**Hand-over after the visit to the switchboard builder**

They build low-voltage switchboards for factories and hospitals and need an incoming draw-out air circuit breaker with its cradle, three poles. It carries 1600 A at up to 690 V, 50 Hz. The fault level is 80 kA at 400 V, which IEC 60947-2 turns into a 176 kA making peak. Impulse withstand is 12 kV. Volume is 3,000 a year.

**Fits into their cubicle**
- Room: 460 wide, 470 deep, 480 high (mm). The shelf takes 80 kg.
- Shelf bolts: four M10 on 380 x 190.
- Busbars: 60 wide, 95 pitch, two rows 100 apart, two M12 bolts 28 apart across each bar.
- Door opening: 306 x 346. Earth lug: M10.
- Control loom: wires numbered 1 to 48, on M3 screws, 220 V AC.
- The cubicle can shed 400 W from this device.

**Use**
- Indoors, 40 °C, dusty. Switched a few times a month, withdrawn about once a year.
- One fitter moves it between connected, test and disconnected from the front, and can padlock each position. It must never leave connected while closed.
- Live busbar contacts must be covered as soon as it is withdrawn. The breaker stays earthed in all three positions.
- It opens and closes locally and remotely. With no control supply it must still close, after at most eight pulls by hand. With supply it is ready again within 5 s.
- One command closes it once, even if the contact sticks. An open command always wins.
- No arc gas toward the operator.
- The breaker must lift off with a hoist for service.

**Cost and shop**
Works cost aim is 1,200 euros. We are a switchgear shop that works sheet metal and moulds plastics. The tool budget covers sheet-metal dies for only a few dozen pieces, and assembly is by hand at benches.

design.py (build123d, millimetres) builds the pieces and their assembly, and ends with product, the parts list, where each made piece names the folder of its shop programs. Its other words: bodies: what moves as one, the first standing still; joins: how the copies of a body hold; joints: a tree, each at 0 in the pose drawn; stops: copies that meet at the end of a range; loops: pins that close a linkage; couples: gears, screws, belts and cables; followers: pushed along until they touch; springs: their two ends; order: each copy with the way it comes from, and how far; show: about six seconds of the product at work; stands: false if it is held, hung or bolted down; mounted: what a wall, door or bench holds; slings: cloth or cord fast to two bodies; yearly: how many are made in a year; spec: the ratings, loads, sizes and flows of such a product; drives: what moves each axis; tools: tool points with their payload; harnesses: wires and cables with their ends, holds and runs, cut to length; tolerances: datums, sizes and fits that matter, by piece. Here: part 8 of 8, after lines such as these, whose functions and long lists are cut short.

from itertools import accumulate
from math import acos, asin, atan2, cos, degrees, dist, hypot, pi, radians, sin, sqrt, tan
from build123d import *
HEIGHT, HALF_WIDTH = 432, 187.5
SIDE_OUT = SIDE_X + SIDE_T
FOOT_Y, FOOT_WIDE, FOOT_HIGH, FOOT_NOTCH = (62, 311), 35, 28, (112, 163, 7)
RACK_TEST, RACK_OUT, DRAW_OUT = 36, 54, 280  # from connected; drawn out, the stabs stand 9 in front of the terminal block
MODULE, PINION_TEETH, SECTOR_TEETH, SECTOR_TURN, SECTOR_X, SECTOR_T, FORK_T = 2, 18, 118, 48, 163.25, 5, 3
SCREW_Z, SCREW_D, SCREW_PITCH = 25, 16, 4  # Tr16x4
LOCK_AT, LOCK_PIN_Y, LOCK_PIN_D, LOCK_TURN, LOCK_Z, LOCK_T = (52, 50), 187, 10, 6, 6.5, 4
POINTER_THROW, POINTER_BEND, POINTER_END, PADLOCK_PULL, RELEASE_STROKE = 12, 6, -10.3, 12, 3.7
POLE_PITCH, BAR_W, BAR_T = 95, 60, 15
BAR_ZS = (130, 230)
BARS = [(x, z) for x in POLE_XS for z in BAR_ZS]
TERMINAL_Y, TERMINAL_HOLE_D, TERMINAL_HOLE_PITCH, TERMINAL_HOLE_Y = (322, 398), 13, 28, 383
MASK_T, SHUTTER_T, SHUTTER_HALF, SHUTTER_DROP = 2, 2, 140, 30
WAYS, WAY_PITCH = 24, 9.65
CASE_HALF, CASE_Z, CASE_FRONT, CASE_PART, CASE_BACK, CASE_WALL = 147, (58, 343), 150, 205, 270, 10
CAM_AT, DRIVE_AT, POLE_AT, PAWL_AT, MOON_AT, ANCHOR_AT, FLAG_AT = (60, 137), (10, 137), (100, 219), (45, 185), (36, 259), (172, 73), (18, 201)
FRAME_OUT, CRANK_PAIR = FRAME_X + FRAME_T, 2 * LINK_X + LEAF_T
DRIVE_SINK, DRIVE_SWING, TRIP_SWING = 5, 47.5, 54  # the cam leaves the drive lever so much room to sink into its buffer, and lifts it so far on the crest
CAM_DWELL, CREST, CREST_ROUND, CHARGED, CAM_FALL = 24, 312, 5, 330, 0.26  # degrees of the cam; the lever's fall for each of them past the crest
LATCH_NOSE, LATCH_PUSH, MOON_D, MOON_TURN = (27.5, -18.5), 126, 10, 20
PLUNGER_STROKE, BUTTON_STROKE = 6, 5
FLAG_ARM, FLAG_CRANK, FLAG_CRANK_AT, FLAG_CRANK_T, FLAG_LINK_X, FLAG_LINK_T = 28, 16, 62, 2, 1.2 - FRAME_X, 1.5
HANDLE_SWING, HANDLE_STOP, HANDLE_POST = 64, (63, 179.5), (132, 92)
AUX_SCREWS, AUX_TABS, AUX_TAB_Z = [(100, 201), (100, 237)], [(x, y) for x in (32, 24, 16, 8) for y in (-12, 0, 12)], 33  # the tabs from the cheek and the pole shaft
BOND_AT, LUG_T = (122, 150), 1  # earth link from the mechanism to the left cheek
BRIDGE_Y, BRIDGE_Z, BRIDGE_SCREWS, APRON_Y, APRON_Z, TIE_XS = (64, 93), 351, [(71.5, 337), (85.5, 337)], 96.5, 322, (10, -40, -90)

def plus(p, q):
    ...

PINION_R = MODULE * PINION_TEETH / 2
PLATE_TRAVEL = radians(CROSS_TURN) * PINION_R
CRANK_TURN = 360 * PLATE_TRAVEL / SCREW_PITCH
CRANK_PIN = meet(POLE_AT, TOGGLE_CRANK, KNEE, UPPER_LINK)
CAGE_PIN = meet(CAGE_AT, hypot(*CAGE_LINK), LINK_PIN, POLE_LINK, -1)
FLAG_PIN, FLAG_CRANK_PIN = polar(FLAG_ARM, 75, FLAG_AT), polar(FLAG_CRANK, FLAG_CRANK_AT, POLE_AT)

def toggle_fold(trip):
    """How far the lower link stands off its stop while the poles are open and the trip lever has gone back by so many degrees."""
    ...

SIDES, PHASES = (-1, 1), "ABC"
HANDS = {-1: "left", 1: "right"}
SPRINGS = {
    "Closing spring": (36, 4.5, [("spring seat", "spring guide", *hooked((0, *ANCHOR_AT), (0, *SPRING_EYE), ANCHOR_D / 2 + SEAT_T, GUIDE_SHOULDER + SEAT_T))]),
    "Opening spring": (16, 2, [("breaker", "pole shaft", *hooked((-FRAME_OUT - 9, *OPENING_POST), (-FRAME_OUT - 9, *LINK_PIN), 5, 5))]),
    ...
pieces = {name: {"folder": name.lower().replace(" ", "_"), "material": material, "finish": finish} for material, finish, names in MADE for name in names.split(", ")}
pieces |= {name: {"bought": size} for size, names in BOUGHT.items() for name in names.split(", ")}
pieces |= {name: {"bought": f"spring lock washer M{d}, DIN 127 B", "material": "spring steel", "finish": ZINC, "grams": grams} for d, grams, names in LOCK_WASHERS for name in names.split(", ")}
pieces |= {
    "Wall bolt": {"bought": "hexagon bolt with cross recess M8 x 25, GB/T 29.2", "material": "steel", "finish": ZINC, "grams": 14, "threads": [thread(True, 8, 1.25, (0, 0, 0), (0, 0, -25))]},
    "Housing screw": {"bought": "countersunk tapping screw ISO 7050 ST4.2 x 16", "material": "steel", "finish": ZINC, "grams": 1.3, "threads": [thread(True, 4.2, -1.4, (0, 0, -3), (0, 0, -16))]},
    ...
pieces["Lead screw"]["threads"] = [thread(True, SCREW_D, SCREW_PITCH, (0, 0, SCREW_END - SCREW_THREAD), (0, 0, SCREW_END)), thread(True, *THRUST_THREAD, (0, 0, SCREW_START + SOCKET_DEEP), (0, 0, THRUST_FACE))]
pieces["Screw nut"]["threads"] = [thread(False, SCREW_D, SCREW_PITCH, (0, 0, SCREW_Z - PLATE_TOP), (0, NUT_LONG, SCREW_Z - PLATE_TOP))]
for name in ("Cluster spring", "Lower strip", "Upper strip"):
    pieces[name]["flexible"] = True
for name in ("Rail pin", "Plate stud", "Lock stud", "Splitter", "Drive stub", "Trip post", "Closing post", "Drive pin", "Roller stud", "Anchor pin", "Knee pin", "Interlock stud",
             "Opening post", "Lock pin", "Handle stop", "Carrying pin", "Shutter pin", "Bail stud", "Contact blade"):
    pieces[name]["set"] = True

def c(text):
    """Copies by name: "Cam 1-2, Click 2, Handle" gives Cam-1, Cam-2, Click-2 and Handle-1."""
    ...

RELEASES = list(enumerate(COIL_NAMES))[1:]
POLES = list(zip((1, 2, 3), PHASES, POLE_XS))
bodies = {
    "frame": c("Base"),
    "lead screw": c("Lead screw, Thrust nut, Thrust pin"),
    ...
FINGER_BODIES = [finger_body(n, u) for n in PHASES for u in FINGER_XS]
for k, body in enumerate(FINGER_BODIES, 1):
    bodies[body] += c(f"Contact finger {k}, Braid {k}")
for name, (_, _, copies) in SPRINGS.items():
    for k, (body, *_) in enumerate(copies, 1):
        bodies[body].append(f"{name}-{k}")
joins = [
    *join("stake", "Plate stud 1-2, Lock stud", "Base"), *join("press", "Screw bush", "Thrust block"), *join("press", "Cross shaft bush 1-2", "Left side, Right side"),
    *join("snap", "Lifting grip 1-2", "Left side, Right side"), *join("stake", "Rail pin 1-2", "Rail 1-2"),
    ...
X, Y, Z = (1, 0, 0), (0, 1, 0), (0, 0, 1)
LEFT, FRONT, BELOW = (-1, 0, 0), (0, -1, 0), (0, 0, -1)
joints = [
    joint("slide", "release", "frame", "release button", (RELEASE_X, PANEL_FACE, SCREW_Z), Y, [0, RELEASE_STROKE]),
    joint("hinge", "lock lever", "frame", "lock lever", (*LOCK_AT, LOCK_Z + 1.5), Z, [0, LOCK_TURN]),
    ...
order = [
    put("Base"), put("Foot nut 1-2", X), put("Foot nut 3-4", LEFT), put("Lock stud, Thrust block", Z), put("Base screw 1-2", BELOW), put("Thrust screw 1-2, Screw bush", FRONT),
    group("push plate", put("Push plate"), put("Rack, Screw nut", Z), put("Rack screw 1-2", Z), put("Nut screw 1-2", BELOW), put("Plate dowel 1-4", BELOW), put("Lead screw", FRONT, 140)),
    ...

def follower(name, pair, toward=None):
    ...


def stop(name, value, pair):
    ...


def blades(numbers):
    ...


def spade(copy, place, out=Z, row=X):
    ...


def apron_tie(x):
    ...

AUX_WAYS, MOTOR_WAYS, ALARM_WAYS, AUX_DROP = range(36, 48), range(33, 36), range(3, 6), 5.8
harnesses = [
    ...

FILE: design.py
    {"name": "Auxiliary contacts", "after": "Earth link screw-2",
     "ends": {**blades(AUX_WAYS), **{f"S{n}": spade("Auxiliary switch-1", (x - CASE_HALF, *plus(POLE_AT, (y, AUX_TAB_Z)))) for n, (x, y) in zip(AUX_WAYS, AUX_TABS)}},
     "holds": {**{f"t{k}": apron_tie(x) for k, x in enumerate(TIE_XS, 1)}, **{f"y{k}": {"at": (32 + 2 * WAY_PITCH * k, APRON_Y, APRON_Z - 8), "along": LEFT} for k in range(3)},
               **{f"w{k}": {"at": (x - CASE_HALF + 2, POLE_AT[0], 295), "along": BELOW} for k, (x, _) in enumerate(AUX_TABS[::3])}},
     "runs": [{"via": ["y2", 20, "y1", 20, "y0", 23, "t1", 51, "t2", 51, "t3"], "cover": "spiral"}, *[["t3", 34 + 7 * k, f"w{k}"] for k in range(4)],
              *[run for k, n in enumerate(AUX_WAYS) for run in ([f"X{n}", (48, 45, 55, 60)[k % 4], f"y{k // 4}"], [f"w{k // 3}", 35, f"S{n}"])]],
     "wires": [[f"{n}", f"X{n}.1", f"S{n}.1", "0.75 mm2 black", 3] for n in AUX_WAYS]},
    {"name": "Earth link", "after": "Earth link screw-2",
     "ends": {name: {"on": copy, "by": "ring M4", "at": (x, *BOND_AT), "out": BELOW, "row": row}
              for name, copy, x, row in (("frame", "Left frame plate-1", -FRAME_OUT, LEFT), ("cheek", "Left cheek-1", -CASE_HALF, X))},
     "runs": [["frame", 125, (-60, BOND_AT[0], 122), (-128, BOND_AT[0], 122), "cheek"]], "wires": [["PE", "frame.1", "cheek.1", "2.5 mm2 green-yellow"]]},
]

ON_HEEL = {"closing shaft": MOON_TURN}  # the half-moon stays turned until its pawl is back
TAKEN_UP = {"trip lever": -TRIP_SWING, "toggle": toggle_fold(TRIP_SWING) - 1, **ON_HEEL}  # the drive pin has begun to push the toggle
product = {
    "name": "Draw-out air circuit breaker with cradle, 3 poles, 1600 A",
    "yearly": 3000,
    "pieces": pieces, "bodies": bodies, "joins": joins, "joints": joints,
    "stops": [
        stop("release", 0, "Release button, Beam"), stop("lock lever", LOCK_TURN, "Lock pin, Push plate"),
        stop("push plate", 0, "Push plate, Plate stud 1"), stop("push plate", PLATE_TRAVEL, "Push plate, Plate stud 1"),
        stop("draw", 0, "Rail 1, Rear wall"), stop("draw", DRAW_OUT, "Rail 1, Stop bar 1"),
        stop("padlock", 0, "Padlock slide, Base"), stop("padlock", PADLOCK_PULL, "Padlock slide, Beam"),
        stop("shutter", SHUTTER_DROP, "Shutter, Shutter bush 1"),
        stop("handle", 0, "Handle plate, Handle stop"), stop("handle", HANDLE_SWING, "Handle plate, Handle stop"),
        *[s for k, name in enumerate(("open button", "close button"), 1) for s in (stop(name, 0, f"Button clip {k}, Deck"), stop(name, BUTTON_STROKE, f"{name.capitalize()}, Deck"))],
        *[s for k, name in RELEASES for s in (stop(name, 0, f"Push pin clip {k}, Pole piece {k}"), stop(name, PLUNGER_STROKE, f"Plunger {k}, Pole piece {k}"))],
        stop("charge flag", 0, "Charge flag, Right frame plate"), stop("drive lever", 0, "Drive lever 2, Buffer plate"),
        stop("actuator", 0, "Armature, Actuator core"), stop("actuator", PLUNGER_STROKE, "Actuator pin, Armature guide"),
    ],
    "loops": [
        {"between": ["upper link", "pole shaft"], "at": (0, *CRANK_PIN), "axis": X},
        *[{"between": [f"link {n}", f"cage {n}"], "at": (x, *CAGE_PIN), "axis": X} for _, n, x in POLES],
        {"between": ["flag link", "pole shaft"], "at": (FLAG_LINK_X, *FLAG_CRANK_PIN), "axis": X},
    ],
    "couples": [
        {"follows": "push plate", "drive": "racking", "ratio": SCREW_PITCH / 360, "between": c("Screw nut, Lead screw")},
        {"follows": "cross shaft", "drive": "push plate", "ratio": degrees(1 / PINION_R), "between": c("Rack pinion, Rack")},
        *[{"follows": f"{HANDS[s]} sector", "drive": "cross shaft", "ratio": -PINION_TEETH / SECTOR_TEETH, "between": c(f"Sector {k}, Pinion {k}")} for k, s in enumerate(SIDES, 1)],
    ],
    "followers": [
        follower("lock lever", "Lock lever, Release stem", -1), follower("pointer", "Pointer rod, Push plate"), follower("draw", "Rail pin 2, Racking fork 2"),
        *[follower(f"{HANDS[s]} lever", f"Shutter lever {k}, Shutter roller {k}", -1) for k, s in enumerate(SIDES, 1)], follower("shutter", "Shutter, Lever pin 2", 1),
        follower("holding click", "Click 1, Holding ratchet", 1), follower("driving click", "Click 2, Driving ratchet", 1), follower("drive lever", "Roller 2, Cam 2", -1),
        follower("spring guide", "Spring guide, Anchor bar", -1), follower("spring seat", "Spring seat, Anchor bar", -1),
        follower("charge flag", "Charge flag, Flag cam", 1), follower("trip pawl", "Latch pawl 1, Trip lever 1", -1), follower("closing pawl", "Latch pawl 2, Closing catch", -1),
        # Actuator and interlock slide turn the trip shaft by its other paddle, and each pawl's heel lifts its half-moon
        follower("trip shaft", "Paddle 2, Button stem 1, Push pin 1", -1), follower("closing rocker", "Closing rocker, Button stem 2, Push pin 2", -1),
        follower("closing link", "Closing link, Knock-off pin", 1), follower("closing shaft", "Closing lever, Closing link", -1),
        follower("interlock", "Interlock pin, Interlock ramp", -1),
        # A finger on the reset button works this chain backward, and lifts the armature
        follower("reset bail", "Reset bail, Actuator clip", -1), follower("reset button", "Reset stem, Reset bail", -1), follower("alarm plunger", "Alarm plunger, Reset bail", -1),
        *[follower(f"fingers {n}", f"Moving tip {6 * k - 2}, Fixed tip {k}", -1) for k, n, _ in POLES],
        *[follower(f"arcing finger {n}", f"Arcing tip {k}, Fixed arcing tip {k}", -1) for k, n, _ in POLES],
    ],
    "springs": [{"copy": f"{name}-{k}", "from": [a, p], "to": [b, q]} for name, (_, _, copies) in SPRINGS.items() for k, (a, b, p, q) in enumerate(copies, 1)],
    # Main circuit, 690 V 1600 A a pole: upper terminal, cluster, stab, tips, fingers, braids, lower stab through its transformer, cluster, lower terminal.
    # Control, 220 V AC from the switchboard, by strips and blades: 1-2 trip unit 0.05 A, 3-5 fault alarm changeover 5 A, 29-30 shunt release and 31-32 closing release 0.95 A for 50 ms,
    # 33-35 motor 0.4 A through its limit switch, 36-47 four auxiliary changeovers 6 A. The transformers feed the trip board, which fires the actuator at 24 V.
    # The shunt release lies in series with the auxiliary switch's make contact, the closing release with the timer and the break contact, so a command may stand:
    # it neither burns a coil nor closes the breaker a second time. The switchboard fuses these circuits at 4 A; the trip board has its own fuse.
    # The undervoltage release is an option that this breaker hasn't got: its ways 27-28 stay free.
    # Earth: stud and base, by serrated washers the painted sides and top cover, by the wiper the breaker's cheek, and by the earth link its mechanism.
    "slings": [[f"Braid-{k}", body, "breaker"] for k, body in enumerate(FINGER_BODIES, 1)],  # they flex and carry the current, and are never taut
    "drives": [{"joint": "charge", "by": c("Motor case, Motor hub"), "rated": 12, "peak": 24, "speed": 90, "brake": False},
               {"joint": "actuator", "by": c("Coil pot, Armature"), "rated": 15, "peak": 24, "speed": 1500, "brake": False},
               *[{"joint": name, "by": c(f"Coil pot {k + 1}, Plunger {k}"), "rated": 10, "peak": 30, "speed": 600, "brake": False} for k, name in RELEASES]],
    "order": order, "harnesses": harnesses,
    # These pairs are screwed up first; the reamer then goes through both, and the dowels go in.
    "tolerances": {"together": [["Buffer bar", "Left frame plate"], ["Buffer bar", "Right frame plate"], ["Screw nut", "Push plate"], ["Rack", "Push plate"]]},

    "tools": [{"on": f"Terminal-{k}", "at": (x, TERMINAL_HOLE_Y, z), "payload_kg": 5} for k, (x, z) in enumerate(BARS, 1)],  # busbars, as far as their first support
    "show": [
        {"move": {"handle": 60, "charge": 60, "trip lever": -6, "pole shaft": 0}, "seconds": 0.5}, {"move": {"handle": 0}, "seconds": 0.3},
        {"move": {"charge": CHARGED, "trip lever": -38, "pole shaft": 0}, "seconds": 0.9, "steady": True}, {"move": {"trip lever": -TRIP_SWING, "pole shaft": 0}, "seconds": 0.1},
        {"move": {"close button": BUTTON_STROKE - 1.5}, "seconds": 0.15}, {"move": {"charge": CHARGED + 3, **TAKEN_UP}, "seconds": 0.05},
        {"move": {"close button": BUTTON_STROKE, "closing plunger": PLUNGER_STROKE, **TAKEN_UP}, "seconds": 0.1},
        {"move": {"trip lever": -TRIP_SWING, "toggle": 0, **ON_HEEL}, "seconds": 0.3}, {"move": {"charge": 360, **ON_HEEL}, "seconds": 0.2},
        {"move": {"close button": 0, "closing plunger": 0, "open button": BUTTON_STROKE, "shunt plunger": PLUNGER_STROKE, "actuator": PLUNGER_STROKE}, "seconds": 0.4},
        {"move": {"trip lever": 0, "toggle": 0}, "seconds": 0.3}, {"move": {"shunt plunger": 0, "actuator": 0, "release": RELEASE_STROKE}, "seconds": 0.3},
        {"move": {"racking": CRANK_TURN}, "seconds": 1.5, "steady": True}, {"move": {"open button": 0, "release": 0}, "seconds": 0.2}, {"move": {"draw": DRAW_OUT}, "seconds": 1.3},
    ],
    "stands": False, "mounted": c("Left foot, Right foot"),  # bolted to the switchboard's shelf
    "spec": {
        "size": [2 * (SIDE_OUT + FOOT_WIDE), 421, HEIGHT],
        "grams": 70000,
        "volts": 690, "amps": 1600, "hz": 50, "ka": 80, "bil_kv": 12, "watts_lost": 300, "cooling": "AN", "ip": "IP30",
        "mates": [["Earth bolt-1", "stud M10"], ["Terminal-4", "holes 28"], ["Terminal-4", "bar end 60", (0, TERMINAL_HOLE_Y, BAR_ZS[1] + BAR_T / 2), Z]],
        "swap": {"pull": FRONT, "grip": "Right grip-1", "release": "release", "live": False, "tools": True},
    },
}
